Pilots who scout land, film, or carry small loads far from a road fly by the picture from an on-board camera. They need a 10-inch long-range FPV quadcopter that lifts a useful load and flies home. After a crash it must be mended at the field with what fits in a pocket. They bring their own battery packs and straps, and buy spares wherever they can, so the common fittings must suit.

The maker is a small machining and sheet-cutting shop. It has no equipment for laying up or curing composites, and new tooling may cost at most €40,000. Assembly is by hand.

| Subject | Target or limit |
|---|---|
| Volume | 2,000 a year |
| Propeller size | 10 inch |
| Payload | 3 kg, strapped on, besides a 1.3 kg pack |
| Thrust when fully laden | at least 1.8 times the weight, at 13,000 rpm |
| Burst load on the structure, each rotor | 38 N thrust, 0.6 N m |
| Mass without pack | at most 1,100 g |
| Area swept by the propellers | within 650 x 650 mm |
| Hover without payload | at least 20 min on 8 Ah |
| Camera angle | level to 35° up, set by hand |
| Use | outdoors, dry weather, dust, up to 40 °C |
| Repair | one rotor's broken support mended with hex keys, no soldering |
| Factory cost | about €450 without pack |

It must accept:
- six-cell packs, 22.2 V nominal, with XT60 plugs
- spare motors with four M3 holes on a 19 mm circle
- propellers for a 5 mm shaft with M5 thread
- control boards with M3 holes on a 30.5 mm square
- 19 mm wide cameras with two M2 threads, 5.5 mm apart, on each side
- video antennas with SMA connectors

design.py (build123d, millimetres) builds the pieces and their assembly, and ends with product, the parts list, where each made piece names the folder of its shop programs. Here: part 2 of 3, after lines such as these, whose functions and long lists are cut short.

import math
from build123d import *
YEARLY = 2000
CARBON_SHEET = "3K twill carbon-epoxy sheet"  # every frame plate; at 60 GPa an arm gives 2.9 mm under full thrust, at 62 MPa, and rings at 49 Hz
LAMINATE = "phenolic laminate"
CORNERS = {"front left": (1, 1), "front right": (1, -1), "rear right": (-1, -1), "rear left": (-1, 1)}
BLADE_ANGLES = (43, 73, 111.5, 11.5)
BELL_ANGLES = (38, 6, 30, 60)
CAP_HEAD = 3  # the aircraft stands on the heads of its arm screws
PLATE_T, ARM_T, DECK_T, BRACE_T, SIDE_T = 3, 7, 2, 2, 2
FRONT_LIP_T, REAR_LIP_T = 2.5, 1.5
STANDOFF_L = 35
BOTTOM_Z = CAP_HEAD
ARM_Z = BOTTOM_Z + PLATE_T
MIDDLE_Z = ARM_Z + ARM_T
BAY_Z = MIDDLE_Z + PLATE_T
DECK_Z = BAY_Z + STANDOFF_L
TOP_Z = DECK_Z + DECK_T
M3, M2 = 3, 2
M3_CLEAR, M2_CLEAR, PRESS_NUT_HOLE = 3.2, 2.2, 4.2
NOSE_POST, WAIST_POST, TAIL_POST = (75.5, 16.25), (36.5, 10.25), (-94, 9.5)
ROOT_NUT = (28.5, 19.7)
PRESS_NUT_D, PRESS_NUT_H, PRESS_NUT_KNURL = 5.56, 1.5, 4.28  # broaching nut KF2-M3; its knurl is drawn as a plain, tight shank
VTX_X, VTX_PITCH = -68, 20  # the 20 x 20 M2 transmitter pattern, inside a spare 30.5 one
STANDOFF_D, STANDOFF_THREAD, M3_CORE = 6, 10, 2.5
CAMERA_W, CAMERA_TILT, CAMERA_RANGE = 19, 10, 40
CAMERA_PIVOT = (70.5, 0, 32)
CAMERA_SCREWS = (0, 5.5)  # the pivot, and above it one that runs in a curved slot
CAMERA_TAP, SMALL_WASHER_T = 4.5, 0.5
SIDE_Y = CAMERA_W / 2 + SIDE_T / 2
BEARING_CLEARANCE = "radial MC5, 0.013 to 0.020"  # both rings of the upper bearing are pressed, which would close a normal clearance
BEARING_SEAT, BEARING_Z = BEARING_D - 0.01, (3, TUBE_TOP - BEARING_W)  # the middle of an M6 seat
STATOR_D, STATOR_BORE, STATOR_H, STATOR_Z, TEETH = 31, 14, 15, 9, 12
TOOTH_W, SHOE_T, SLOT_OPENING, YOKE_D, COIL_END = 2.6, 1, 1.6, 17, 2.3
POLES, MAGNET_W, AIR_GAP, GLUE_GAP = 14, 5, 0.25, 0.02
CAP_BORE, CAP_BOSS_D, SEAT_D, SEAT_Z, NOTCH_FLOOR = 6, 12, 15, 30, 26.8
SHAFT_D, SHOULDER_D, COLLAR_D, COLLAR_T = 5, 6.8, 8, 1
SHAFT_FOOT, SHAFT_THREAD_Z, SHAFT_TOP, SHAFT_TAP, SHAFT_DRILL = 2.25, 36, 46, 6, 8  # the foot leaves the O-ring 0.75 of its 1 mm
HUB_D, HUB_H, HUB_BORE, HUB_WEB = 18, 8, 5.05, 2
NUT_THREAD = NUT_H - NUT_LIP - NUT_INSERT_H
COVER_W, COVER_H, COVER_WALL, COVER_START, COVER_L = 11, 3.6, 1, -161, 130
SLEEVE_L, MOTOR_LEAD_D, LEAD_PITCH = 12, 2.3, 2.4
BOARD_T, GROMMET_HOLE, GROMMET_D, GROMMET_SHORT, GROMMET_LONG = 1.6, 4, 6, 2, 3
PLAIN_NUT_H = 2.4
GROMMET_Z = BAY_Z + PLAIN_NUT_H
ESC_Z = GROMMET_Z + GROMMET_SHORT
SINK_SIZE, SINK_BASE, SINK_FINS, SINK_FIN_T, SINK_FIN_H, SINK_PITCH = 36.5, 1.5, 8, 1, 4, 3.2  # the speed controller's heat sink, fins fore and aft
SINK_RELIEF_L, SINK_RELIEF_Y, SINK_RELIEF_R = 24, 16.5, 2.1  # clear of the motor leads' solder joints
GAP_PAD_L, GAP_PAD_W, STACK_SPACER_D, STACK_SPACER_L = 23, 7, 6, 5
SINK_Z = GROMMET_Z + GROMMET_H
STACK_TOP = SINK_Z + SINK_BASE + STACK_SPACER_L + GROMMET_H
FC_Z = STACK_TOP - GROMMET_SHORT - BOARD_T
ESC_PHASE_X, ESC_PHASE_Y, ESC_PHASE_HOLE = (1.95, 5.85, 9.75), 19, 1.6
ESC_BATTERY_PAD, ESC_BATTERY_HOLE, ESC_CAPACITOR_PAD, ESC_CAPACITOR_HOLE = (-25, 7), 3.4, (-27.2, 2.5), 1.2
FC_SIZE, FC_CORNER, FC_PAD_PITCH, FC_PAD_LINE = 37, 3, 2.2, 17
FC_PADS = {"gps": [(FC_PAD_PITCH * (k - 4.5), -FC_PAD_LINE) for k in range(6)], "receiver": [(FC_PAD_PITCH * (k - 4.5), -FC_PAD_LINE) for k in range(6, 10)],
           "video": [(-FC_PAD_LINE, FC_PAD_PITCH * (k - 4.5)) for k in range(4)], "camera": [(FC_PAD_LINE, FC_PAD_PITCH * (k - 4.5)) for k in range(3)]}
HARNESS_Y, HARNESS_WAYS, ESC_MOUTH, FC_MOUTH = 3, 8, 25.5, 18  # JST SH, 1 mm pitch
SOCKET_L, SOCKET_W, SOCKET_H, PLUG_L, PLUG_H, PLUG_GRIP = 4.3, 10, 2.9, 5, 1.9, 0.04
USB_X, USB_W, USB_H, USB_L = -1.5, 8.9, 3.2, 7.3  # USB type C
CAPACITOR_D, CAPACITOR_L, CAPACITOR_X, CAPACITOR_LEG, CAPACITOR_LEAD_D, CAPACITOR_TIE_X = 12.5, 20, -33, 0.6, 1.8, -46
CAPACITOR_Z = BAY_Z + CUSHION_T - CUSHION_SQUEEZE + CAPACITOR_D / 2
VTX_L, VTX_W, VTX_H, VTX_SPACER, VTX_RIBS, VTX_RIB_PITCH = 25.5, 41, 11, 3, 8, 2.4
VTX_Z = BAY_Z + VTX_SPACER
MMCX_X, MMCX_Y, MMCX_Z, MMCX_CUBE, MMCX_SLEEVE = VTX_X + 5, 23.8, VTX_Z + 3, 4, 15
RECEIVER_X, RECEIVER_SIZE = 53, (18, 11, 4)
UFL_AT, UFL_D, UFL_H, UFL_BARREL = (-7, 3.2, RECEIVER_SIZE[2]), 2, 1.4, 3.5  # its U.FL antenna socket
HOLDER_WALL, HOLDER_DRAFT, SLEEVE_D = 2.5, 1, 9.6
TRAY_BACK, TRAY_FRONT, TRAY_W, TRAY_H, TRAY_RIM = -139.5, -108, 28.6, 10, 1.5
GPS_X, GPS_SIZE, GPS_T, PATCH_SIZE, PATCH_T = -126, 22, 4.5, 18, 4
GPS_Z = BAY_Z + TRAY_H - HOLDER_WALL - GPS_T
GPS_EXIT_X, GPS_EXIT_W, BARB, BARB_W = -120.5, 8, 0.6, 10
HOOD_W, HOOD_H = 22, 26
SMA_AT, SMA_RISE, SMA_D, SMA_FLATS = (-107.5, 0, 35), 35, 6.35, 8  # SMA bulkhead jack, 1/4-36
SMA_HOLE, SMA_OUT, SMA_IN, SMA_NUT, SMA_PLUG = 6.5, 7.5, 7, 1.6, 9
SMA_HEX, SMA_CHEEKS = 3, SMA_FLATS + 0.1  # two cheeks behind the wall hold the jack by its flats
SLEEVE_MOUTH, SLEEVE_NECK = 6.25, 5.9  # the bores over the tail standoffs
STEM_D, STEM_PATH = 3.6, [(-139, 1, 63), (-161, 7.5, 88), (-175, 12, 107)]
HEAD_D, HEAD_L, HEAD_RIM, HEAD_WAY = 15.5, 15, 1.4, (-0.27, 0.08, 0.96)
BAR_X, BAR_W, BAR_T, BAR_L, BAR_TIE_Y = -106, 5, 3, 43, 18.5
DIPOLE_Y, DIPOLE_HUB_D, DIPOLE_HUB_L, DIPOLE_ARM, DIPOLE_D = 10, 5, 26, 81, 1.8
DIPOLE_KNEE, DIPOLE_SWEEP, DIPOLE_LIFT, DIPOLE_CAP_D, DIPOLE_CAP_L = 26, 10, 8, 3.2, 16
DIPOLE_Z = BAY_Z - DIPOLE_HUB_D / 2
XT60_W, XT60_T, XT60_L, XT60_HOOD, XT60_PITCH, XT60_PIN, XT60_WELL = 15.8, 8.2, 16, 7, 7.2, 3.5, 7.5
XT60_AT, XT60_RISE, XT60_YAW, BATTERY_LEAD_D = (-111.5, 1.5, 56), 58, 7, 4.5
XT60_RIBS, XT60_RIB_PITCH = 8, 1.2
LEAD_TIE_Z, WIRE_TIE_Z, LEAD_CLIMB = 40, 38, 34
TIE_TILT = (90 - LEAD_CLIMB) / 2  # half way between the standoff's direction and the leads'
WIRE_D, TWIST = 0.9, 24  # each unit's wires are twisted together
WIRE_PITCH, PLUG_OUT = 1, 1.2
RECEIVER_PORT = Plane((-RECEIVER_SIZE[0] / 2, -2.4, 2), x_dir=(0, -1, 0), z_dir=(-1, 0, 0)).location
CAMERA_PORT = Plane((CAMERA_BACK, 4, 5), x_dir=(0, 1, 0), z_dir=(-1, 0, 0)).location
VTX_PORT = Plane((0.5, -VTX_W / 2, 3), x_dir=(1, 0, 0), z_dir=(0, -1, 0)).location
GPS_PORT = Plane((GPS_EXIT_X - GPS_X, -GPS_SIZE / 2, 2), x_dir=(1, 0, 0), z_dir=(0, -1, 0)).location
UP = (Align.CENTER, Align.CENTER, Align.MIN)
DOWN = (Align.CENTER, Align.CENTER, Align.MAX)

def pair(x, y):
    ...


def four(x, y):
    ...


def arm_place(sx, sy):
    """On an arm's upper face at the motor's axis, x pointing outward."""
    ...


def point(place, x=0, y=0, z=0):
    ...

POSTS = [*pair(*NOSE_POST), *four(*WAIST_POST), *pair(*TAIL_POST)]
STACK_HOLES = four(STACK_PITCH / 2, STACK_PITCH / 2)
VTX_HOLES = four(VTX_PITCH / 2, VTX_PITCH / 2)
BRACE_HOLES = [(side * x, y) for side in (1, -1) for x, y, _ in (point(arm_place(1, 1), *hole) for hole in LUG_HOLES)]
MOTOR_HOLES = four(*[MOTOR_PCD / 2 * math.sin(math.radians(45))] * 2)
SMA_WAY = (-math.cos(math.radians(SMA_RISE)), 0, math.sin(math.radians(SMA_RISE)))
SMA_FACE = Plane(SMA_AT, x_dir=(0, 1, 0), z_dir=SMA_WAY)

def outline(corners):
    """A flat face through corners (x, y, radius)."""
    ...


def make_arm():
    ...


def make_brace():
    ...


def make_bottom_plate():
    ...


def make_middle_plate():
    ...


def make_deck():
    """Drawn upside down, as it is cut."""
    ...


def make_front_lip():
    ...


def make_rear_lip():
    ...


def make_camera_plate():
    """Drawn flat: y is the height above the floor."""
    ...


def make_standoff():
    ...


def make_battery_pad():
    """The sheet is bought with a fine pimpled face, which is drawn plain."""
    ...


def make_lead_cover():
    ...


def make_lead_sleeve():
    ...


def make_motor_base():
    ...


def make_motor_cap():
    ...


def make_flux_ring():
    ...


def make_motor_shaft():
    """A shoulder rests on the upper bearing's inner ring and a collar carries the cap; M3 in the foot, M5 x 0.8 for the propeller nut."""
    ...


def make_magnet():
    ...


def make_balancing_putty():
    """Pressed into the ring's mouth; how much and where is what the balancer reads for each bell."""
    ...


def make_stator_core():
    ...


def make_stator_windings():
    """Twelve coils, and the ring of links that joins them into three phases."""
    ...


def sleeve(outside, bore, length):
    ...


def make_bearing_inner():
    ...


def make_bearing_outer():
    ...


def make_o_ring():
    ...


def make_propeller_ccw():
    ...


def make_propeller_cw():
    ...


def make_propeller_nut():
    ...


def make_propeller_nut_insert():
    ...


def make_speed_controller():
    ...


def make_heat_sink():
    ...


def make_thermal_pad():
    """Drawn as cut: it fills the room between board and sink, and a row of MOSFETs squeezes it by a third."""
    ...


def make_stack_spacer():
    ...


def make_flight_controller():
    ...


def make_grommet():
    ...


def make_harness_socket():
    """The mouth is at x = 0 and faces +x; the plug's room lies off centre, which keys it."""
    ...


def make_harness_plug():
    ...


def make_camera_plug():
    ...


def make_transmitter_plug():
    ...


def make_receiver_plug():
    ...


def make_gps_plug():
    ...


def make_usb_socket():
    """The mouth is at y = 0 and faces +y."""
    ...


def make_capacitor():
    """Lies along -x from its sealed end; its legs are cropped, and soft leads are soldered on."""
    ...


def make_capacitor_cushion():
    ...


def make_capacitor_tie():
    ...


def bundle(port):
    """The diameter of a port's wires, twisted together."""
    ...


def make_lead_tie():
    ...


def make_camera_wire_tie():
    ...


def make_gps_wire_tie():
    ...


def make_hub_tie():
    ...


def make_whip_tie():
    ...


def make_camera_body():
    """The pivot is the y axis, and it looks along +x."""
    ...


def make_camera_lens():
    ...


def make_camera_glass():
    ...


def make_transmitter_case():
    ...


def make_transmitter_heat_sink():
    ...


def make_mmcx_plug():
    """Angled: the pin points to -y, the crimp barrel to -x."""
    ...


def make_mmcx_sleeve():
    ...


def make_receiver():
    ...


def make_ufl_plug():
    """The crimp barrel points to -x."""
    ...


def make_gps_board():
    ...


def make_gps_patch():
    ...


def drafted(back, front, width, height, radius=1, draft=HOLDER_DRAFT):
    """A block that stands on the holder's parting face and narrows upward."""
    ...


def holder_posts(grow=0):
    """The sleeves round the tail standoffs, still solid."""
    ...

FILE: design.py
def holder_room():
    """All that is hollow under the tray and the hood."""
    ceiling = TRAY_H - HOLDER_WALL
    under_hood = drafted(GPS_X + GPS_SIZE / 2 + 2, TAIL_POST[0] + 2, HOOD_W - 2 * HOLDER_WALL, HOOD_H + 1)
    pocket = drafted(GPS_X - GPS_SIZE / 2, GPS_X + GPS_SIZE / 2, GPS_SIZE, ceiling, draft=0.5)
    exit_ = drafted(GPS_EXIT_X - GPS_EXIT_W / 2, GPS_EXIT_X + GPS_EXIT_W / 2, 8, ceiling - 1, 0.5, 3)
    posts = holder_posts()
    with BuildPart() as between_cheeks:
        with BuildSketch(Plane.YZ.offset(SMA_AT[0])):
            with Locations((0, SMA_AT[2])):
                Trapezoid(SMA_CHEEKS + HOOD_H * math.tan(math.radians(HOLDER_DRAFT / 2)), HOOD_H, 90 - HOLDER_DRAFT / 2)
        extrude(amount=HOOD_H, both=True)
        add(under_hood, mode=Mode.INTERSECT)
    with BuildPart() as barb:  # two of them snap under the satellite receiver
        with BuildSketch(Plane.XZ):
            Polygon((GPS_SIZE / 2 - BARB, GPS_Z), (GPS_SIZE / 2 + 0.2, GPS_Z), (GPS_SIZE / 2 + 0.2, GPS_Z - 2.5), (GPS_SIZE / 2 - BARB, GPS_Z - 0.4), align=None)
        extrude(amount=BARB_W / 2, both=True)
    with BuildPart() as room:
        add(under_hood)
        split(bisect_by=SMA_FACE.offset(-HOLDER_WALL - SMA_HEX), keep=Keep.BOTTOM)
        add(between_cheeks.part)
        split(bisect_by=SMA_FACE.offset(-HOLDER_WALL), keep=Keep.BOTTOM)
        add(posts, mode=Mode.SUBTRACT)
        add(pocket)
        with Locations(Pos(GPS_X, 0), Pos(GPS_X, 0) * Rot(0, 0, 180)):
            add(barb.part, mode=Mode.SUBTRACT)
        with Locations((0, -TRAY_W / 2)):
            add(exit_)
    return room.part


def holder_bores():
    """Each sleeve's bore has draft from both ends. Its neck grips the standoff lightly, and the deck traps it."""
    with BuildPart() as bore:
        with BuildSketch(Plane.XZ):
            Polygon((0, BAY_Z), (SLEEVE_MOUTH / 2, BAY_Z), (SLEEVE_NECK / 2, BAY_Z + STANDOFF_L / 2), (SLEEVE_MOUTH / 2, DECK_Z), (0, DECK_Z), align=None)
        revolve(axis=Axis.Z)
    with BuildPart() as bores:
        with Locations(*pair(*TAIL_POST)):
            add(bore.part)
    return bores.part


def make_tail_holder(drilled=True):
    hood = drafted(GPS_X + GPS_SIZE / 2 - 1, TAIL_POST[0], HOOD_W, HOOD_H)
    tray = drafted(TRAY_BACK, TRAY_FRONT, TRAY_W, TRAY_H)
    rim = drafted(GPS_X - GPS_SIZE / 2 - 0.3, GPS_X + GPS_SIZE / 2 + 0.3, GPS_SIZE + 0.6, TRAY_H + TRAY_RIM, 3)
    bar = drafted(BAR_X - BAR_W / 2, BAR_X + BAR_W / 2, BAR_L, BAR_T, 0.5)
    posts, room, bores = holder_posts(), holder_room(), holder_bores()
    with BuildPart() as holder:
        add(hood)
        split(bisect_by=SMA_FACE, keep=Keep.BOTTOM)
        add([tray, rim, bar, posts])
        add([room, bores], mode=Mode.SUBTRACT)
        with BuildSketch(Plane.XY.offset(GPS_Z + GPS_T)):  # the patch looks at the sky through this window
            with Locations((GPS_X, 0)):
                RectangleRounded(PATCH_SIZE + 0.4, PATCH_SIZE + 0.4, 2.2)
        extrude(amount=PATCH_T + 1, taper=-HOLDER_DRAFT, mode=Mode.SUBTRACT)
        if drilled:
            with Locations(SMA_FACE):
                Cylinder(SMA_HOLE / 2, HOLDER_WALL, align=DOWN, mode=Mode.SUBTRACT)
    return holder.part


def hexagon(flats, bore, height):
    with BuildPart() as nut:
        with BuildSketch():
            RegularPolygon(flats / 2, 6, major_radius=False)
        extrude(amount=height)
        Cone(0.475 * flats + 1.73 * height, 0.475 * flats, height, align=UP, mode=Mode.INTERSECT)
        Hole(bore / 2)
    return nut.part


def make_sma_jack():
    """z = 0 is the outer face of the wall that it sits in."""
    with BuildPart() as jack:
        with BuildSketch(Plane.XY.offset(-HOLDER_WALL)):
            RegularPolygon(SMA_FLATS / 2, 6, major_radius=False, rotation=30)
        extrude(amount=-SMA_HEX)
        with Locations((0, 0, -HOLDER_WALL)):
            Cylinder(SMA_D / 2, HOLDER_WALL + SMA_OUT, align=UP)
            Cylinder(2, SMA_IN, align=DOWN)
    return jack.part


def make_sma_nut():
    return hexagon(SMA_FLATS, SMA_D, SMA_NUT)


def make_antenna_plug():
    with BuildPart() as plug:
        with BuildSketch(Plane.XY.offset(SMA_OUT - 4.5)):
            RegularPolygon(SMA_FLATS / 2, 6, major_radius=False)
        extrude(amount=SMA_PLUG - 2)
        with Locations((0, 0, SMA_OUT - 4.5)):
            Cylinder(2.8, SMA_PLUG + 2, align=UP)
            Cylinder(SMA_D / 2, 4.5, align=UP, mode=Mode.SUBTRACT)
    return plug.part


def make_antenna_stem():
    start = SMA_FACE.offset(SMA_OUT - 2.5 + SMA_PLUG)
    with BuildPart() as stem:
        with BuildLine() as path:
            Spline(start.origin, *STEM_PATH, tangents=(SMA_WAY, HEAD_WAY))
        with BuildSketch(start):
            Circle(STEM_D / 2)
        sweep(path=path.line)
    return stem.part


def make_antenna_head():
    with BuildPart() as head:
        Cylinder(HEAD_D / 2, HEAD_L, align=UP)
        fillet(head.edges().filter_by(GeomType.CIRCLE), 1.2)
        with Locations((0, 0, HEAD_L)):
            Hole(HEAD_D / 2 - HEAD_RIM, 0.4)
            with PolarLocations(HEAD_D / 2 + 0.8, 3, 30):
                Cylinder(1.6, HEAD_L / 2, align=DOWN, mode=Mode.SUBTRACT)  # notches in the cap's rim
        with BuildSketch(Plane.XY.offset(HEAD_RIM + 1)):  # the seam between cap and foot
            Circle(HEAD_D)
            Circle(HEAD_D / 2 - 0.2, mode=Mode.SUBTRACT)
        extrude(amount=0.3, mode=Mode.SUBTRACT)
    return head.part


def make_dipole():
    """915 MHz T antenna along y; past the ties its whips bend forward and up, clear of the arms."""
    with BuildPart() as dipole:
        with Locations(Plane.XZ):
            Cylinder(DIPOLE_HUB_D / 2, DIPOLE_HUB_L)
        fillet(dipole.edges().filter_by(GeomType.CIRCLE), 1.2)
        for side in (1, -1):
            way = Vector(math.tan(math.radians(DIPOLE_SWEEP)), side, math.tan(math.radians(DIPOLE_LIFT))).normalized()
            knee = Vector(0, side * DIPOLE_KNEE - DIPOLE_Y)
            tip = knee + way * (DIPOLE_ARM - abs(knee.Y))
            with BuildLine() as path:
                FilletPolyline((0, 0, 0), knee, tip - way * 2, radius=20)
            with BuildSketch(Plane.XZ):
                Circle(DIPOLE_D / 2)
            sweep(path=path.line)
            with BuildSketch(Plane(tip, z_dir=way)):
                Circle(DIPOLE_CAP_D / 2)
            extrude(amount=-DIPOLE_CAP_L)
        fillet(dipole.edges().filter_by(GeomType.CIRCLE).filter_by(lambda e: abs(e.radius - DIPOLE_CAP_D / 2) < 0.01), 0.6)
    return dipole.part


def xt60_section(less=0):
    """Two cut corners key the plug."""
    x, y, cut = XT60_T / 2 - less, XT60_W / 2 - less, 2.6 - less / 2
    return outline([(-x, -y, 0.4), (x, -y, 0.4), (x, y - cut, 0.4), (x - cut, y, 0.4), (cut - x, y, 0.4), (-x, y - cut, 0.4)])


def make_xt60_shell():
    """The leads come in at z = 0, the pack is plugged on from +z."""
    with BuildPart() as shell:
        with BuildSketch(Plane.XY.offset(XT60_HOOD)):
            add(xt60_section())
        extrude(amount=XT60_L)
        with BuildSketch(Plane.XY.offset(XT60_HOOD + XT60_L)):
            add(xt60_section(0.8))
        extrude(amount=-XT60_WELL, mode=Mode.SUBTRACT)
        with BuildSketch(Plane.XY.offset(XT60_HOOD)):  # a bead round the foot, and grip ribs above it
            add(xt60_section(-0.3))
        extrude(amount=1.5)
        with Locations((0, -1, XT60_HOOD + 2.5)):
            with GridLocations(XT60_T, XT60_RIB_PITCH, 2, XT60_RIBS):
                Box(0.6, XT60_RIB_PITCH / 2, 2, align=UP, mode=Mode.SUBTRACT)
        with Locations(*pair(0, XT60_PITCH / 2)):
            Hole(XT60_PIN / 2)
    return shell.part


def make_xt60_hood():
    with BuildPart() as hood:
        with BuildSketch():
            add(xt60_section(1))
        with BuildSketch(Plane.XY.offset(XT60_HOOD)):
            add(xt60_section())
        loft()
        with Locations(*pair(0, XT60_PITCH / 2)):
            Hole(BATTERY_LEAD_D / 2 + 0.1)
    return hood.part


def make_xt60_pin():
    with BuildPart() as pin:
        with Locations((0, 0, XT60_HOOD - 4)):
            Cylinder(XT60_PIN / 2, XT60_L + 3, align=UP)
            Cylinder(BATTERY_LEAD_D / 2, 4, align=UP)  # solder cup
        fillet(pin.edges().group_by(Axis.Z)[-1], 1)
        with Locations((0, 0, XT60_HOOD + XT60_L)):
            Box(0.4, XT60_PIN, 12, mode=Mode.SUBTRACT)
            Box(XT60_PIN, 0.4, 12, mode=Mode.SUBTRACT)
    return pin.part


# Fasteners: the origin is in the face that bears on the work


def screw(d, length, head_d, head_h, key, edge):
    with BuildPart() as bolt:
        Cylinder(head_d / 2, head_h, align=UP)
        fillet(bolt.edges().group_by(Axis.Z)[-1], edge)
        Cylinder(d / 2, length, align=DOWN)
        chamfer(bolt.edges().group_by(Axis.Z)[0], 0.12 * d)
        with BuildSketch(Plane.XY.offset(head_h)):
            RegularPolygon(key / 2, 6, major_radius=False)
        extrude(amount=-0.6 * head_h, mode=Mode.SUBTRACT)
    return bolt.part


def make_cap_screw(length):
    return screw(M3, length, 5.5, CAP_HEAD, 2.5, 0.3)  # ISO 4762


def make_small_screw(length):
    return screw(M2, length, 3.8, 2, 1.5, 0.2)  # ISO 4762


def make_button_screw(length):
    with BuildPart() as bolt:  # ISO 7380
        with BuildSketch(Plane.XZ):
            with BuildLine():
                Polyline((1.2, 1.65), (0, 1.65), (0, -length), (1.15, -length), (M3 / 2, 0.35 - length), (M3 / 2, 0), (2.85, 0), (2.85, 0.25))
                RadiusArc((2.85, 0.25), (1.2, 1.65), -3.2)
            make_face()
        revolve(axis=Axis.Z)
        with BuildSketch(Plane.XY.offset(1.65)):
            RegularPolygon(1, 6, major_radius=False)
        extrude(amount=-1.05, mode=Mode.SUBTRACT)
    return bolt.part


def make_press_nut():
    with BuildPart() as nut:
        Cylinder(PRESS_NUT_D / 2, PRESS_NUT_H, align=UP)
        Cylinder(PRESS_NUT_KNURL / 2, PRESS_NUT_H, align=DOWN)
        chamfer(nut.edges().group_by(Axis.Z)[0], 0.2)
        Hole(M3 / 2)
    return nut.part


def make_plain_nut():
    return hexagon(5.5, M3, PLAIN_NUT_H)


def make_lock_nut():
    metal = make_plain_nut()
    with BuildPart() as nut:
        add(metal)
        with Locations((0, 0, PLAIN_NUT_H)):
            Cone(2.6, 2.2, 1.6, align=UP)
        Hole(M3 / 2)
    return nut.part


def make_shaft_washer():
    return sleeve(7, M3_CLEAR, 0.5)


def make_camera_washer():
    return sleeve(5, M2_CLEAR, SMALL_WASHER_T)  # DIN 137 wave washer, drawn flat


def make_transmitter_spacer():
    return sleeve(4, M2_CLEAR, VTX_SPACER)


# Places

FLIP = Rot(180, 0, 0)
STATORS = [arm_place(*corner) for corner in CORNERS.values()]
HANDS = [-sx * sy for sx, sy in CORNERS.values()]
BELLS = [Pos(place.position) * Rot(0, 0, angle) for place, angle in zip(STATORS, BELL_ANGLES)]
PROPS = [Pos(place.position) * Pos(0, 0, SEAT_Z) * Rot(0, 0, angle) for place, angle in zip(STATORS, BLADE_ANGLES)]
BRACES = [Pos(0, 0, ARM_Z - BRACE_T) * Rot(0, 0, turn) for turn in (0, 180)]
CAMERA = Pos(*CAMERA_PIVOT) * Rot(0, -CAMERA_TILT, 0)
CAMERA_SEATS = [CAMERA * Pos(0, side * (CAMERA_W / 2 + SIDE_T), z) * Rot(-90 * side, 0, 0) for side in (1, -1) for z in CAMERA_SCREWS]
SOCKETS = [Pos(ESC_MOUTH, HARNESS_Y, ESC_Z + BOARD_T), Pos(FC_MOUTH, HARNESS_Y, FC_Z + BOARD_T)]
VTX, MMCX, GPS, SMA = Pos(VTX_X, 0, VTX_Z), Pos(MMCX_X, MMCX_Y, MMCX_Z), Pos(GPS_X, 0, GPS_Z), SMA_FACE.location
XT60 = Pos(*XT60_AT) * Rot(0, 0, -XT60_YAW) * Rot(0, XT60_RISE - 90, 0)
RECEIVER = Pos(RECEIVER_X, 0, BAY_Z)
LEAD_TIE = Pos(-WAIST_POST[0], WAIST_POST[1] - BATTERY_LEAD_D, LEAD_TIE_Z) * Rot(0, -TIE_TILT, 0) * Rot(0, 0, 90)
CAMERA_TIE, GPS_TIE = (Pos(side * WAIST_POST[0], bundle(port) / 2 - WAIST_POST[1], WIRE_TIE_Z) * Rot(0, -side * TIE_TILT, 0) * Rot(0, 0, -90) for side, port in ((1, "camera"), (-1, "gps")))
DIPOLE = Pos(BAR_X, DIPOLE_Y, DIPOLE_Z)


# Cables


def cable(d, finish, stops, end="frame"):
    """Through stops, each a place and a direction; the last may lie on another body."""
    through = [["frame", [round(v, 2) for v in at], [round(v, 3) for v in Vector(way).normalized()]] for at, way in stops]
    through[-1][0] = end
    return {"d": d, "finish": f"{finish} rubber", "through": through}


def lead(d, finish, *corners):
    """A cable along corners, rounded as far as its straights allow."""
    spots = [Vector(c) for c in corners]
    runs = [b - a for a, b in zip(spots, spots[1:])]
    wants = [0, *(4 * d * math.tan(math.radians(a.get_angle(b)) / 2) for a, b in zip(runs, runs[1:])), 0]
    room = [min(1, run.length / (a + b)) if a + b else 1 for run, a, b in zip(runs, wants, wants[1:])]
    stops = [(spots[0], runs[0])]
    for k in range(1, len(runs)):
        reach = wants[k] * min(room[k - 1], room[k])
        stops += [(spots[k] - runs[k - 1].normalized() * reach, runs[k - 1]), (spots[k] + runs[k].normalized() * reach, runs[k])]
    stops.append((spots[-1], runs[-1]))
    return cable(d, finish, [s for s, after in zip(stops, stops[1:]) if (s[0] - after[0]).length > 0.3] + stops[-1:])


def twisted(port, finishes, mouth, *spots, straight=0, end="frame"):
    """A port's wires: up from their pads, twisted together along spots, and side by side into their plug."""
    spine, count, radius = Edge.make_spline([Vector(spot) for spot in spots]), len(finishes), (bundle(port) - WIRE_D) / 2
    steps, side, frames, wires = round(4 * spine.length / TWIST), Vector(0, 0, 1), [], []
    for step in range(steps + 1):
        way = spine % (step / steps)
        side = (side - way * side.dot(way)).normalized()
        frames.append((spine @ (step / steps), way, side.rotate(Axis((0, 0, 0), way), 90 * step)))
    for k, (finish, pad) in enumerate(zip(finishes, FC_PADS[port])):
        turned = [(at, way, side.rotate(Axis((0, 0, 0), way), 360 * k / count) * radius) for at, way, side in frames]
        plug = [(point(mouth, ((count - 1) / 2 - k) * WIRE_PITCH, 0, PLUG_OUT + out), -Plane(mouth).z_dir) for out in sorted({straight, 0}, reverse=True)]
        wires.append(cable(WIRE_D, finish, [((*pad, FC_TOP), (0, 0, 1)), *[(at + out, way + way.cross(out) * 2 * math.pi / TWIST) for at, way, out in turned], *plug], end))
    return wires


def motor_leads(sx, sy):
    """Three 18 AWG phases: out of the base, under the cover, round the stack screw to their pads."""
    def spot(along, across, z):
        x, y, z = point(arm_place(1, 1), along, across, z)
        return sx * x, sy * y, z

    flat, pad_z, leads = LEAD_PITCH / 2 + 0.3, ESC_Z + BOARD_T + MOTOR_LEAD_D / 2, []
    for k, pad_x in enumerate(ESC_PHASE_X[::-1]):
        across, high = (1 - k) * LEAD_PITCH, pad_z + k * LEAD_PITCH
        waist = [(29 + 2.2 * k, 18.6 - 1.2 * k, 22.6 + 1.6 * k), (19, 19.6, high + 0.2), (pad_x + 2.5 + k, 19.6, high), (pad_x, ESC_PHASE_Y, pad_z - 0.3)]
        leads.append(lead(MOTOR_LEAD_D, "black", spot(-11.5, across, STATOR_Z - COIL_END), spot(-15.5, across, flat), spot(COVER_START - 3, across, flat - 0.2),
                          *[(sx * x, sy * y, z) for x, y, z in waist]))
    return leads


def battery_lead(side, finish):
    """12 AWG, from the speed controller up past its tie, under the deck and out through the tail."""
    x, y, close, high = ESC_BATTERY_PAD[0], side * ESC_BATTERY_PAD[1], side * (BATTERY_LEAD_D / 2 + 0.05), DECK_Z - BATTERY_LEAD_D / 2 - 1
    tied = WAIST_POST[1] - STANDOFF_D / 2 - (1 - side / 2) * BATTERY_LEAD_D
    climb = [(-WAIST_POST[0] - (z - LEAD_TIE_Z) / math.tan(math.radians(LEAD_CLIMB)), tied, z) for z in (33, high)]
    return lead(BATTERY_LEAD_D, finish, (x, y, ESC_Z + BOARD_T), *climb, (-58, close, high), (-104, close, high),
                point(XT60, 0, side * XT60_PITCH / 2, -1), point(XT60, 0, side * XT60_PITCH / 2, XT60_HOOD - 4))


def capacitor_lead(side, finish):
    """20 AWG silicone wire in a quarter turn: the board floats on its grommets, and the can stays with the frame."""
    x, y = ESC_CAPACITOR_PAD[0], side * ESC_CAPACITOR_PAD[1]
    return cable(CAPACITOR_LEAD_D, finish, [((CAPACITOR_X, y, CAPACITOR_Z), (1, 0, 0)), ((x, y, ESC_Z + BOARD_T), (0, 0, -1))])


COAX_D, FC_TOP = 2.4, FC_Z + BOARD_T


def harness_wire(k, finish):
    y, mouth = HARNESS_Y + k - (HARNESS_WAYS - 1) / 2, PLUG_L - SOCKET_L + 1
    low, high = (place.position.Z + 0.6 + PLUG_H / 2 for place in SOCKETS)
    return lead(0.8, finish, (ESC_MOUTH + mouth, y, low), (31.5, y, low), (31.5, y, high), (FC_MOUTH + mouth, y, high))


def through_tie(port, side, lift=0):
    """Three spots on the way past the front (1) or rear (-1) right waist standoff, falling away from the stack."""
    y, fall = STANDOFF_D / 2 + bundle(port) / 2 - WAIST_POST[1], math.tan(math.radians(LEAD_CLIMB))
    return [(side * (WAIST_POST[0] + run), y, WIRE_TIE_Z + lift - run * fall) for run in (-4, 0, 4)]


def signal_wires():
    """Behind their tie the satellite receiver's wires stay 10 mm and more under the propellers, and are too short to reach them."""
    return [*twisted("camera", ("black", "red", "yellow"), CAMERA * CAMERA_PORT, (25, -7, 42.5), *through_tie("camera", 1), (48, -6.3, 32.8), (54.5, -4.5, 32.8), (58, 0, 34), end="camera"),
            *twisted("receiver", ("black", "red", "white", "yellow"), RECEIVER * RECEIVER_PORT, (9, -10, 43.5), (15, -4.5, 43.5), (23, -3.2, 40), (29, -3.3, 32), (31, -3.2, 24), (36, -2.6, 18.6)),
            *twisted("video", ("black", "red", "white", "yellow"), VTX * VTX_PORT, (-25, -6.4, 41.5), *through_tie("video", -1, -1.6), (-48, -9, 32), (-57, -11, 31.6), (-64, -14.5, 31.6),
                     (-67.3, -20.5, 31.6), (-67.5, -25.3, 27)),
            *twisted("gps", ("black", "red", "green", "yellow", "white", "blue"), GPS * GPS_PORT, (-13, -10.3, 44.5), (-23, -6.3, 45.8), *through_tie("gps", -1, 1.4), (-50, -5.8, 33.5),
                     (-64, -7, 32.6), (-79, -10.5, 32), (-88, -15, 30), (-95, -16.2, 27.5), (-104, -16.5, 24.3), (-112, -17.6, 22), straight=1.2)]


def coax_leads():
    pigtail = lead(COAX_D, "#d9a68c", point(SMA, 0, 0, -HOLDER_WALL - SMA_IN), (-86, 0, 22), (-88, MMCX_Y, MMCX_Z), (MMCX_X - MMCX_CUBE / 2 - MMCX_SLEEVE, MMCX_Y, MMCX_Z))
    low = BAY_Z + 0.7
    dipole = lead(1.2, "black", (BAR_X + DIPOLE_HUB_D / 2, 15, DIPOLE_Z), (-99, 17.5, DIPOLE_Z + 2), (-91, 16.5, low + 0.6), (-85.5, 6.5, low), (-56, 6.5, low), (-50, 15.2, low),
                  (-33, 15.2, low), (-24, 9.5, low), (22, 9.5, low), (30, UFL_AT[1], low), *[point(RECEIVER * Pos(*UFL_AT), -UFL_BARREL - out, 0, UFL_H / 2) for out in (4, 0)])
    return [pigtail, dipole]


if __name__ == "__main__":
    arm, brace, camera_plate, standoff, cover, lead_sleeve = make_arm(), make_brace(), make_camera_plate(), make_standoff(), make_lead_cover(), make_lead_sleeve()
    base, cap, ring, shaft, magnet = make_motor_base(), make_motor_cap(), make_flux_ring(), make_motor_shaft(), make_magnet()
    core, windings, outer, inner, o_ring, washer = make_stator_core(), make_stator_windings(), make_bearing_outer(), make_bearing_inner(), make_o_ring(), make_shaft_washer()
    prop_cw, prop_ccw, prop_nut, nut_insert = make_propeller_cw(), make_propeller_ccw(), make_propeller_nut(), make_propeller_nut_insert()
    putty, thermal_pad, stack_spacer = make_balancing_putty(), make_thermal_pad(), make_stack_spacer()
    grommet, socket, plug, spacer, pin = make_grommet(), make_harness_socket(), make_harness_plug(), make_transmitter_spacer(), make_xt60_pin()
    press_nut, plain_nut, lock_nut = make_press_nut(), make_plain_nut(), make_lock_nut()
    cap_screw = {length: make_cap_screw(length) for length in (12, 16, 20)}
    button_screw = {length: make_button_screw(length) for length in (5, 8, 12, 30)}
    small_screw, small_washer = {length: make_small_screw(length) for length in (6, 10)}, make_camera_washer()
    assembly = Compound(children=[
        Pos(0, 0, MIDDLE_Z) * make_middle_plate(),  # Middle plate-1
        Pos(0, 0, BOTTOM_Z) * make_bottom_plate(),  # Bottom plate-1
        *[place * (Pos(0, 0, -ARM_T) if hand < 0 else FLIP) * arm for place, hand in zip(STATORS, HANDS)],  # Arm
        *[place * brace for place in BRACES],  # Brace
        Pos(0, 0, MIDDLE_Z - FRONT_LIP_T) * make_front_lip(),  # Front lip-1
        Pos(0, 0, MIDDLE_Z - REAR_LIP_T) * make_rear_lip(),  # Rear lip-1
        *[Pos(x, y, BAY_Z) * standoff for x, y in POSTS],  # Standoff
        *[Pos(0, side * SIDE_Y + SIDE_T / 2, 0) * Rot(90, 0, 0) * camera_plate for side in (1, -1)],  # Camera plate
        Pos(0, 0, TOP_Z) * FLIP * make_deck(),  # Deck-1
        Pos(0, 0, TOP_Z) * make_battery_pad(),  # Battery pad-1
        *[Pos(x, y, BAY_Z) * press_nut for x, y in four(*ROOT_NUT)],  # Press nut
        *[place * Pos(x, y) * FLIP * press_nut for place in BRACES for x, y in BRACE_HOLES],  # Press nut
        *[Pos(x, y, BOTTOM_Z) * FLIP * cap_screw[16] for x, y in four(*ROOT_NUT)],  # Short arm screw
        *[Pos(x, y, BOTTOM_Z) * FLIP * cap_screw[20] for x, y in four(*WAIST_POST)],  # Long arm screw
        *[Pos(x, y, MIDDLE_Z - t) * FLIP * cap_screw[12] for post, t in ((NOSE_POST, FRONT_LIP_T), (TAIL_POST, REAR_LIP_T)) for x, y in pair(*post)],  # Lip screw
        *[place * Pos(x, y, BRACE_T + ARM_T) * button_screw[12] for place in BRACES for x, y in BRACE_HOLES],  # Brace screw
        *[Pos(x, y, TOP_Z) * button_screw[8] for x, y in POSTS],  # Deck screw
        *[place * base for place in STATORS],  # Motor base
        *[place * core for place in STATORS],  # Stator core
        *[place * windings for place in STATORS],  # Stator windings
        *[place * Pos(0, 0, z) * outer for place in STATORS for z in BEARING_Z],  # Bearing outer ring
        *[place * Pos(0, 0, z) * inner for place in STATORS for z in BEARING_Z],  # Bearing inner ring
        *[place * Pos(x, y, -ARM_T) * FLIP * cap_screw[12] for place in STATORS for x, y in MOTOR_HOLES],  # Motor screw with thread lock
        *[place * cap for place in BELLS],  # Motor cap
        *[place * ring for place in BELLS],  # Flux ring
        *[place * Rot(0, 0, k * 360 / POLES) * magnet for place in BELLS for k in range(POLES)],  # Rotor magnet
        *[place * putty for place in BELLS],  # Balancing putty
        *[place * shaft for place in BELLS],  # Motor shaft
        *[place * Pos(0, 0, (SHAFT_FOOT + BEARING_Z[0]) / 2) * o_ring for place in BELLS],  # Shaft O-ring
        *[place * Pos(0, 0, SHAFT_FOOT) * FLIP * washer for place in BELLS],  # Shaft washer
        *[place * Pos(0, 0, SHAFT_FOOT - 0.5) * FLIP * button_screw[5] for place in BELLS],  # Shaft screw with thread lock
        *[place * prop_cw for place in PROPS[0::2]],  # Propeller CW
        *[place * prop_ccw for place in PROPS[1::2]],  # Propeller CCW
        *[place * Pos(0, 0, HUB_H) * prop_nut for place in PROPS],  # Propeller nut
        *[place * Pos(0, 0, HUB_H + NUT_THREAD) * nut_insert for place in PROPS],  # Propeller nut insert
        *[place * Pos(COVER_START, 0) * cover for place in STATORS],  # Lead cover
        *[place * Pos(COVER_START + COVER_L, 0) * lead_sleeve for place in STATORS],  # Lead sleeve
        *[Pos(x, y, MIDDLE_Z) * FLIP * button_screw[30] for x, y in STACK_HOLES],  # Stack screw
        *[Pos(x, y, BAY_Z) * plain_nut for x, y in STACK_HOLES],  # Stack nut
        *[Pos(x, y, GROMMET_Z) * grommet for x, y in STACK_HOLES],  # Grommet
        *[Pos(x, y, STACK_TOP) * FLIP * grommet for x, y in STACK_HOLES],  # Grommet
        *[Pos(x, y, STACK_TOP) * lock_nut for x, y in STACK_HOLES],  # Stack lock nut
        Pos(0, 0, ESC_Z) * make_speed_controller(),  # Speed controller board-1
        Pos(0, 0, SINK_Z) * make_heat_sink(),  # Heat sink-1
        *[Pos(x, y, SINK_Z) * thermal_pad for x, y in pair(0, SINK_RELIEF_Y - GAP_PAD_W / 2)],  # Thermal pad
        *[Pos(x, y, SINK_Z + SINK_BASE) * stack_spacer for x, y in STACK_HOLES],  # Stack spacer
        Pos(0, 0, FC_Z) * make_flight_controller(),  # Flight controller board-1
        *[place * socket for place in SOCKETS],  # Harness socket
        *[place * plug for place in SOCKETS],  # Harness plug
        Pos(USB_X, FC_SIZE / 2 + 0.5, FC_Z + BOARD_T) * make_usb_socket(),  # USB socket-1
        Pos(CAPACITOR_X, 0, CAPACITOR_Z) * make_capacitor(),  # Capacitor-1
        Pos(CAPACITOR_X - CAPACITOR_L / 2, 0, BAY_Z) * make_capacitor_cushion(),  # Capacitor cushion-1
        Plane.YZ.location * Pos(0, CAPACITOR_Z, CAPACITOR_TIE_X) * make_capacitor_tie(),  # Capacitor tie-1
        XT60 * make_xt60_shell(),  # Battery plug-1
        XT60 * make_xt60_hood(),  # Battery plug hood-1
        *[XT60 * Pos(x, y) * pin for x, y in pair(0, XT60_PITCH / 2)],  # Battery plug pin
        LEAD_TIE * make_lead_tie(),  # Battery lead tie-1
        CAMERA_TIE * make_camera_wire_tie(),  # Camera wire tie-1
        GPS_TIE * make_gps_wire_tie(),  # GPS wire tie-1
        CAMERA * make_camera_body(),  # Camera-1
        CAMERA * make_camera_lens(),  # Camera lens barrel-1

        CAMERA * make_camera_glass(),  # Camera lens-1
        CAMERA * CAMERA_PORT * make_camera_plug(),  # Camera plug-1
        *[place * small_washer for place in CAMERA_SEATS],  # Camera washer
        *[place * Pos(0, 0, SMALL_WASHER_T) * small_screw[6] for place in CAMERA_SEATS],  # Camera screw
        VTX * make_transmitter_case(),  # Video transmitter-1
        VTX * make_transmitter_heat_sink(),  # Video transmitter heat sink-1
        *[VTX * Pos(x, y, -VTX_SPACER) * spacer for x, y in VTX_HOLES],  # Transmitter spacer
        *[VTX * Pos(x, y, -VTX_SPACER - PLATE_T) * FLIP * small_screw[10] for x, y in VTX_HOLES],  # Transmitter screw
        VTX * VTX_PORT * make_transmitter_plug(),  # Transmitter plug-1
        MMCX * make_mmcx_plug(),  # MMCX plug-1
        MMCX * Pos(-MMCX_CUBE / 2, 0) * make_mmcx_sleeve(),  # MMCX plug sleeve-1
        RECEIVER * make_receiver(),  # Radio receiver-1
        RECEIVER * RECEIVER_PORT * make_receiver_plug(),  # Receiver plug-1
        RECEIVER * Pos(*UFL_AT) * make_ufl_plug(),  # Receiver coax plug-1
        make_tail_holder(),  # Tail holder-1
        GPS * make_gps_board(),  # GPS module-1
        GPS * make_gps_patch(),  # GPS patch antenna-1
        GPS * GPS_PORT * make_gps_plug(),  # GPS plug-1
        SMA * make_sma_jack(),  # SMA jack-1
        SMA * make_sma_nut(),  # SMA nut-1
        SMA * make_antenna_plug(),  # Video antenna plug-1
        make_antenna_stem(),  # Video antenna stem-1
        Plane(STEM_PATH[-1], z_dir=HEAD_WAY).location * make_antenna_head(),  # Video antenna head-1
        DIPOLE * make_dipole(),  # T antenna-1
        Pos(BAR_X, BAR_TIE_Y, BAY_Z) * Rot(90, 0, 0) * make_hub_tie(),  # Antenna hub tie-1
        Pos(BAR_X, -BAR_TIE_Y, BAY_Z) * Rot(90, 0, 0) * make_whip_tie(),  # Antenna whip tie-1
    ])

    def copies(name, count, first=1):
        return [f"{name}-{k}" for k in range(first, first + count)]

    def made(folder, material, finish, **more):
        return {"folder": folder, "material": material, "finish": finish, **more}

    def plate(folder, finish="#38393b plastic"):
        return made(folder, LAMINATE, finish, stock=CARBON_SHEET)

    def bought(name, material, finish, grams, **more):
        return {"bought": name, "material": material, "finish": finish, "grams": grams, **more}

    def thread(male, d, pitch, start, end):
        return {"male": male, "d": d, "pitch": pitch, "from": list(start), "to": list(end)}

    def put(names, way, travel=40):
        return {"put": [names] if isinstance(names, str) else names, "from": list(way), "travel": travel}

    ABOVE, BELOW, LEFT, RIGHT, AHEAD = (0, 0, 1), (0, 0, -1), (0, 1, 0), (0, -1, 0), (1, 0, 0)
    BLACK_STEEL, BRONZED = "blackened steel", "#9a8472 steel"
    STATOR_UNIT = "wound outrunner motor stator 3115, 900 KV, 12 slots, 25.2 V 58 A, sensorless"
    CAMERA_UNIT, VTX_UNIT = "FPV camera 19 mm with brass M2 inserts, 1200 TVL, 5 V 0.6 W", "5.8 GHz video transmitter module, 2.5 W out, 7 to 28 V"
    GPS_UNIT, XT60_UNIT = "GPS module M10 with compass, 22 x 22, 5 V 0.2 W", "XT60H battery plug, male, 60 A"
    ANTENNA_UNIT, MMCX_UNIT, TIE = "5.8 GHz LHCP lollipop antenna with SMA plug", "MMCX angled plug, crimped on RG316", "cable tie 2.5 x 100, nylon, 80 N"
    NUT_UNIT = "flanged nylon-insert lock nut M5, DIN 6926"
    PROPELLERS = ["Propeller CW-1", "Propeller CCW-1", "Propeller CW-2", "Propeller CCW-2"]
    PAYLOAD_KG, PACK_KG, FULL_THRUST, PEAK_TORQUE = 3, 1.3, 38, 0.6
    MOTORS = range(1, len(CORNERS) + 1)
    ROTORS = [f"{corner} rotor" for corner in CORNERS]

    def magnets(n):
        return copies("Rotor magnet", POLES, POLES * (n - 1) + 1)

    def rotor(n):
        return [*[f"{name}-{n}" for name in ("Motor cap", "Flux ring", "Balancing putty", "Motor shaft", "Shaft O-ring", "Shaft washer", "Shaft screw with thread lock",
                                              "Propeller nut", "Propeller nut insert")],
                *magnets(n), *copies("Bearing inner ring", 2, 2 * n - 1), PROPELLERS[n - 1]]

    def motor_joins(n):
        return [*[[ring, f"Motor base-{n}", "press"] for ring in copies("Bearing outer ring", 2, 2 * n - 1)], [f"Stator core-{n}", f"Motor base-{n}", "glue"],
                [f"Bearing inner ring-{2 * n}", f"Motor shaft-{n}", "press"],  # the lower inner ring slides, and the O-ring bears on it
                [f"Motor shaft-{n}", f"Motor cap-{n}", "press"], [f"Flux ring-{n}", f"Motor cap-{n}", "press"], [f"Balancing putty-{n}", f"Flux ring-{n}", "glue"],
                *[[magnet, f"{seat}-{n}", "glue"] for magnet in magnets(n) for seat in ("Flux ring", "Motor cap")],  # bonded in the comb, they also key the ring
                [f"Lead cover-{n}", f"Arm-{n}", "glue"]]  # double-sided tape

    def motor_steps(n):
        lower, upper = ([f"Bearing outer ring-{k}", f"Bearing inner ring-{k}"] for k in (2 * n - 1, 2 * n))
        bell = [{"put": [f"Motor cap-{n}"]}, put(f"Motor shaft-{n}", BELOW, 25), put(f"Flux ring-{n}", BELOW), put(magnets(n)[0::2], BELOW), put(magnets(n)[1::2], BELOW),
                {"put": [f"Balancing putty-{n}"], "in_place": "poured"}]  # north poles, then south poles; once cured, the bell is spun and balanced to G6.3, 0.25 g mm
        # The shaft is pressed into the upper bearing while a tube anvil, 6.8 across, can reach its inner ring through the empty lower seat.
        # The base is then screwed to the press's nest by its four threads, and a punch on its outer ring drives the lower bearing home.
        motor = [{"put": [f"Motor base-{n}"]}, put(upper, ABOVE, 15), put([f"Stator core-{n}", f"Stator windings-{n}"], ABOVE), put(f"@bell {n}", ABOVE),
                 put(lower, BELOW, 15), *[put(f"{name}-{n}", BELOW, 15) for name in ("Shaft O-ring", "Shaft washer", "Shaft screw with thread lock")]]
        return [{"group": f"bell {n}", "steps": bell}, {"group": f"motor {n}", "steps": motor}, put(f"@motor {n}", ABOVE), put(copies("Motor screw with thread lock", 4, 4 * n - 3), BELOW, 20)]

    def board_steps(name, board, first_grommet, sockets):
        steps = [{"put": [board]}, put(copies("Grommet", 4, first_grommet), ABOVE, 10), put(sockets, ABOVE, 10)]
        return [{"group": name, "steps": steps}, put(f"@{name}", ABOVE)]

    product = {
        "name": "Long-range carbon FPV quadcopter drone, 10 inch",
        "yearly": YEARLY,
        "pieces": {
            "Middle plate": plate("middle_plate"),
            "Bottom plate": plate("bottom_plate"),
            "Arm": plate("arm", "#2a2b2b plastic"),
            "Brace": plate("brace"),
            "Front lip": plate("front_lip"),
            "Rear lip": plate("rear_lip"),
            "Camera plate": plate("camera_plate"),
            "Deck": plate("deck"),
            "Battery pad": made("battery_pad", "rubber EPDM", "#232325 rubber"),
            "Lead cover": made("lead_cover", "PC", "#161815 plastic"),
            "Tail holder": made("tail_holder", "TPU", "#101012 plastic"),
            "Motor base": made("motor_base", "aluminium 7075-T6", "black anodised"),
            "Motor cap": made("motor_cap", "aluminium 7075-T6", "black anodised"),
            "Flux ring": made("flux_ring", "mild steel S235", "#6a6b6a steel"),
            "Motor shaft": made("motor_shaft", "stainless steel 420", "stainless steel",
                                threads=[thread(True, SHAFT_D, 0.8, (0, 0, SHAFT_TOP), (0, 0, SHAFT_THREAD_Z)), thread(False, M3, 0.5, (0, 0, SHAFT_FOOT), (0, 0, SHAFT_FOOT + SHAFT_TAP))]),
            "Propeller CW": made("propeller_cw", "PA6-GF30", "#232325 plastic"),
            "Propeller CCW": made("propeller_ccw", "PA6-GF30", "#232325 plastic"),
            "Speed controller board": made("speed_controller", "FR4", "black plastic"),
            "Flight controller board": made("flight_controller", "FR4", "black plastic"),
            "Heat sink": made("heat_sink", "aluminium 6063-T6", "black anodised"),
            "Standoff": bought("aluminium round standoff M3 x 35, female both ends, outside 6", "aluminium", "black anodised", 2.3,
                               threads=[thread(False, M3, 0.5, (0, 0, 0), (0, 0, STANDOFF_THREAD)), thread(False, M3, 0.5, (0, 0, STANDOFF_L), (0, 0, STANDOFF_L - STANDOFF_THREAD))]),
            "Stator core": bought(STATOR_UNIT, "electrical steel", "#3f6b3a paint", 38.5),
            "Stator windings": bought(STATOR_UNIT, "copper", "copper", 23),
            "Rotor magnet": bought("arc magnet N52SH for the 3115 motor's rotor, 15 x 5 x 1.3", "NdFeB", "nickel", 0.72),
            "Balancing putty": bought("two-part epoxy resin putty for balancing", "epoxy resin", "#3a6ea8 plastic", 0.03),
            "Bearing outer ring": {"bought": "BEARING 685", "clearance": BEARING_CLEARANCE},
            "Bearing inner ring": {"bought": "BEARING 685", "clearance": BEARING_CLEARANCE},
            "Shaft O-ring": {"bought": "ORING 5x1"},
            "Shaft washer": {"bought": "ISO7089 M3"},
            "Shaft screw with thread lock": {"bought": "ISO7380 M3x5", "finish": BLACK_STEEL},
            "Propeller nut": bought(NUT_UNIT, "steel", "zinc steel", 2.25, threads=[thread(False, SHAFT_D, 0.8, (0, 0, 0), (0, 0, NUT_THREAD))]),
            "Propeller nut insert": bought(NUT_UNIT, "pa66", "#3f74a8 plastic", 0.05),
            "Lead sleeve": bought("heat-shrink sleeve 6 mm", "polyolefin", "black rubber", 0.2, flexible=True),
            "Press nut": bought("broaching nut M3 with knurled shank for laminates, KF2-M3", "steel", BLACK_STEEL, 0.3, threads=[thread(False, M3, 0.5, (0, 0, -PRESS_NUT_H), (0, 0, PRESS_NUT_H))]),
            # The arm, lip, brace and deck screws get medium thread lock too; it cracks ABS, so spring washers lock the camera's, which are slackened to tilt it.
            "Short arm screw": {"bought": "ISO4762 M3x16", "finish": BLACK_STEEL},
            "Long arm screw": {"bought": "ISO4762 M3x20", "finish": BLACK_STEEL},
            "Lip screw": {"bought": "ISO4762 M3x12", "finish": BLACK_STEEL},
            "Motor screw with thread lock": {"bought": "ISO4762 M3x12", "finish": BLACK_STEEL},
            "Brace screw": {"bought": "ISO7380 M3x12", "finish": BRONZED},
            "Deck screw": {"bought": "ISO7380 M3x8", "finish": BRONZED},
            "Stack screw": {"bought": "ISO7380 M3x30", "finish": BLACK_STEEL},
            "Stack nut": {"bought": "ISO4032 M3", "finish": BLACK_STEEL},
            "Stack lock nut": {"bought": "ISO10511 M3", "finish": BLACK_STEEL},
            "Camera screw": {"bought": "ISO4762 M2x6", "finish": BLACK_STEEL},
            "Camera washer": {"bought": "DIN137 M2", "finish": BLACK_STEEL},
            "Transmitter screw": {"bought": "ISO4762 M2x10", "finish": BLACK_STEEL},
            "Transmitter spacer": bought("round spacer M2 x 3, bore 2.2, outside 4, aluminium", "aluminium", "black anodised", 0.07),
            "Stack spacer": bought("aluminium round spacer M3 x 5, plain, outside 6", "aluminium", "black anodised", 0.27),
            "Thermal pad": bought("soft insulating thermal gap pad 23 x 7 x 3, 6 W/mK", "silicone", "#6f7b88 rubber", 1.5),
            "Grommet": bought("silicone damping grommet M3 for a 4 mm hole", "silicone", "#303236 rubber", 0.15),
            "Harness socket": bought("JST SH socket, 8 ways, SM08B-SRSS-TB", "PA9T", "white plastic", 0.2),
            "Harness plug": bought("JST SH plug, 8 ways, SHR-08V-S-B", "PBT", "white plastic", 0.1),
            "Camera plug": bought("JST SH plug, 3 ways, SHR-03V-S", "PBT", "white plastic", 0.03),
            "Transmitter plug": bought("JST SH plug, 4 ways, SHR-04V-S", "PBT", "white plastic", 0.04),
            "Receiver plug": bought("JST SH plug, 4 ways, SHR-04V-S", "PBT", "white plastic", 0.04),
            "Receiver coax plug": bought("U.FL plug, crimped on 1.13 coax", "brass", "nickel", 0.05),
            "GPS plug": bought("JST SH plug, 6 ways, SHR-06V-S", "PBT", "white plastic", 0.05),
            "USB socket": bought("USB type C socket, 16 pins", "stainless steel", "stainless steel", 0.8),
            "Capacitor": bought("low-ESR electrolytic capacitor 1000 uF 35 V, 12.5 x 20", "aluminium", "#1c1c22 plastic", 4),
            "Capacitor cushion": bought("self-adhesive foam tape 10 x 6, 18 long", "foam", "black rubber", 0.15),
            "Capacitor tie": bought(TIE, "pa66", "black plastic", 0.3, flexible=True),
            "Battery lead tie": bought(TIE, "pa66", "black plastic", 0.3, flexible=True),
            "Camera wire tie": bought(TIE, "pa66", "black plastic", 0.3, flexible=True),
            "GPS wire tie": bought(TIE, "pa66", "black plastic", 0.3, flexible=True),
            "Antenna hub tie": bought(TIE, "pa66", "black plastic", 0.3, flexible=True),
            "Antenna whip tie": bought(TIE, "pa66", "black plastic", 0.3, flexible=True),
            "Battery plug": bought(XT60_UNIT, "pa66", "#e8a820 plastic", 1.6),
            "Battery plug hood": bought(XT60_UNIT, "pa66", "#3a3a3c plastic", 0.6),
            "Battery plug pin": bought(XT60_UNIT, "brass", "gold", 1.1),
            "Camera": bought(CAMERA_UNIT, "ABS", "#2c2c30 plastic", 4.5,
                             threads=[thread(False, M2, 0.4, (0, side * CAMERA_W / 2, z), (0, side * (CAMERA_W / 2 - CAMERA_TAP), z)) for side in (1, -1) for z in CAMERA_SCREWS]),
            "Camera lens barrel": bought(CAMERA_UNIT, "aluminium", "black anodised", 2.5),
            "Camera lens": bought(CAMERA_UNIT, "glass", "clear", 0.3),
            "Video transmitter": bought(VTX_UNIT, "aluminium", "#242426 paint", 19, threads=[thread(False, M2, 0.4, (x, y, 0), (x, y, 5)) for x, y in VTX_HOLES]),
            "Video transmitter heat sink": bought(VTX_UNIT, "aluminium", "#e0601c paint", 1),
            "MMCX plug": bought(MMCX_UNIT, "brass", "gold", 0.7),
            "MMCX plug sleeve": bought(MMCX_UNIT, "polyolefin", "#262628 plastic", 0.2),
            "SMA jack": bought("SMA bulkhead jack, crimped on RG316", "brass", "gold", 2.5, threads=[thread(True, SMA_D, 0.706, (0, 0, -1), (0, 0, SMA_OUT))]),
            "SMA nut": bought("panel nut 1/4-36", "brass", "gold", 0.3, threads=[thread(False, SMA_D, 0.706, (0, 0, 0), (0, 0, SMA_NUT))]),
            "Video antenna plug": bought(ANTENNA_UNIT, "brass", "gold", 2.5, threads=[thread(False, SMA_D, 0.706, (0, 0, SMA_OUT - 4.5), (0, 0, SMA_OUT))]),
            "Video antenna stem": bought(ANTENNA_UNIT, "copper", "#22201e plastic", 4),
            "Video antenna head": bought(ANTENNA_UNIT, "PC", "#3c3630 plastic", 2.5),
            "Radio receiver": bought("915 MHz radio receiver module in heat-shrink, 5 V 0.5 W", "FR4", "#1c1d1a plastic", 1.5),
            "T antenna": bought("915 MHz T dipole antenna", "TPU", "black plastic", 3.5),
            "GPS module": bought(GPS_UNIT, "FR4", "black plastic", 3),
            "GPS patch antenna": bought(GPS_UNIT, "ceramic", "#dcd6cc plastic", 5),
        },
        "bodies": {"frame": ["Middle plate-1"], **{name: rotor(n) for n, name in zip(MOTORS, ROTORS)},
                   "camera": ["Camera-1", "Camera lens barrel-1", "Camera lens-1", "Camera plug-1", *copies("Camera washer", 4), *copies("Camera screw", 4)]},
        "joins": [*[join for n in MOTORS for join in motor_joins(n)],
                  *[[nut, "Middle plate-1", "press"] for nut in copies("Press nut", 4)],
                  *[[nut, f"Brace-{k}", "press"] for k in (1, 2) for nut in copies("Press nut", 4, 4 * k + 1)],
                  ["Battery pad-1", "Deck-1", "glue"], ["Capacitor cushion-1", "Middle plate-1", "glue"], *[[pad, "Heat sink-1", "glue"] for pad in copies("Thermal pad", 2)],  # self-adhesive
                  ["Radio receiver-1", "Middle plate-1", "glue"],  # double-sided tape
                  ["GPS module-1", "Tail holder-1", "snap"],
                  ["Harness socket-1", "Speed controller board-1", "solder"],
                  ["Harness socket-2", "Flight controller board-1", "solder"], ["USB socket-1", "Flight controller board-1", "solder"],
                  *[[f"Harness plug-{k}", f"Harness socket-{k}", "press"] for k in (1, 2)], ["Camera plug-1", "Camera-1", "press"],  # plugs held by friction
                  ["Transmitter plug-1", "Video transmitter-1", "press"], ["GPS plug-1", "GPS module-1", "press"],
                  ["Receiver plug-1", "Radio receiver-1", "press"], ["Receiver coax plug-1", "Radio receiver-1", "press"],
                  ["MMCX plug-1", "Video transmitter-1", "press"],  # it snaps in on a ring inside the bought pair
                  ["Capacitor tie-1", "Capacitor-1", "tie"], ["Battery lead tie-1", "Standoff-6", "tie"], ["Camera wire tie-1", "Standoff-4", "tie"], ["GPS wire tie-1", "Standoff-5", "tie"],
                  *[[tie, held, "tie"] for tie in ("Antenna hub tie-1", "Antenna whip tie-1") for held in ("T antenna-1", "Tail holder-1")]],
        "joints": [*[{"name": name, "type": "hinge", "on": "frame", "moves": name, "at": list(place.position), "axis": [0, 0, 1]} for name, place in zip(ROTORS, STATORS)],
                   {"name": "camera tilt", "type": "hinge", "on": "frame", "moves": "camera", "at": list(CAMERA_PIVOT), "axis": [0, -1, 0],
                    "range": [-CAMERA_TILT, CAMERA_RANGE - CAMERA_TILT], "holds_by": ["Camera screw-1", "Camera plate-1"]}],
        "stops": [{"joint": "camera tilt", "at": at, "between": ["Camera screw-2", "Camera plate-1"]} for at in (-CAMERA_TILT, CAMERA_RANGE - CAMERA_TILT)],
        # 0.0106 N m/A: 28 A lasting, 58 A for ten seconds. At 13,000 rpm a propeller takes 0.41 N m and lifts 27 N, twice its share of the laden aircraft.
        "drives": [{"joint": name, "by": [f"Stator core-{n}", magnets(n)[0]], "rated": 0.3, "peak": PEAK_TORQUE, "speed": 78000} for n, name in zip(MOTORS, ROTORS)],
        "tools": [{"on": "Bottom plate-1", "at": [0, 0, BOTTOM_Z], "payload_kg": PAYLOAD_KG}],  # the pilot's straps hold it and the pack
        "carries": [{"on": ["Deck-1"], "newtons": round(9.81 * PACK_KG)}],
        "balances": True,
        # Battery rail: six-cell pack, 22.2 V (25.2 V full), through the XT60 plug and two 12 AWG leads to the speed controller and its capacitor:
        #   12 A in a hover with the pack, 40 to 50 A with the payload too, 150 to 200 A for seconds at full throttle. As on all such aircraft it has no fuse.
        #   Four bridges on that board drive the motors over three 18 AWG leads each; rotor position is read from their back-EMF, and a stalled motor is switched off.
        #   All four controllers read the shunts, and hold the sum to 240 A. The shunts then lose 2.9 W each.
        #   No propeller sweeps the bay, so the high-side MOSFETs lie under a finned sink, and the low sides beneath them give their heat to the board through filled vias.
        #   The full 58 A a motor is for bursts of ten seconds.
        #   The 8-way harness takes this rail up to the flight controller (1 A), and carries four throttle lines, current sense and telemetry.
        # 15 V rail: step-down converter on the flight controller, which keeps braking surges from the video transmitter (0.9 A; four wires, with video and its control line).
        #   RG316 goes on to the SMA jack.
        # 5 V rail: step-down converter on the flight controller, 2 A. Camera (three wires), radio receiver (four, UART) and GPS (six, UART and I2C).
        # 3.3 V rails: a regulator on each board, for controllers, gyro and barometer. Stop: the radio's disarm switch and failsafe, or pulling the plug.
        "cables": [*[phase for corner in CORNERS.values() for phase in motor_leads(*corner)], battery_lead(-1, "#c8242c"), battery_lead(1, "black"),
                   capacitor_lead(-1, "#c8242c"), capacitor_lead(1, "black"), *[harness_wire(k, finish) for k, finish in enumerate(("black", "red", *["white"] * 6))],
                   *signal_wires(), *coax_leads()],
        "order": [
            {"put": ["Middle plate-1"]}, put(copies("Press nut", 4), ABOVE, 10), put(copies("Stack screw", 4), BELOW), put(copies("Stack nut", 4), ABOVE),
            *[put(arm, BELOW, 20) for arm in copies("Arm", 4)], put("Bottom plate-1", BELOW, 20), put(copies("Short arm screw", 4), BELOW),
            put(copies("Standoff", 4, 3), ABOVE), put(copies("Long arm screw", 4), BELOW), put(["Front lip-1", "Rear lip-1"], BELOW, 20),
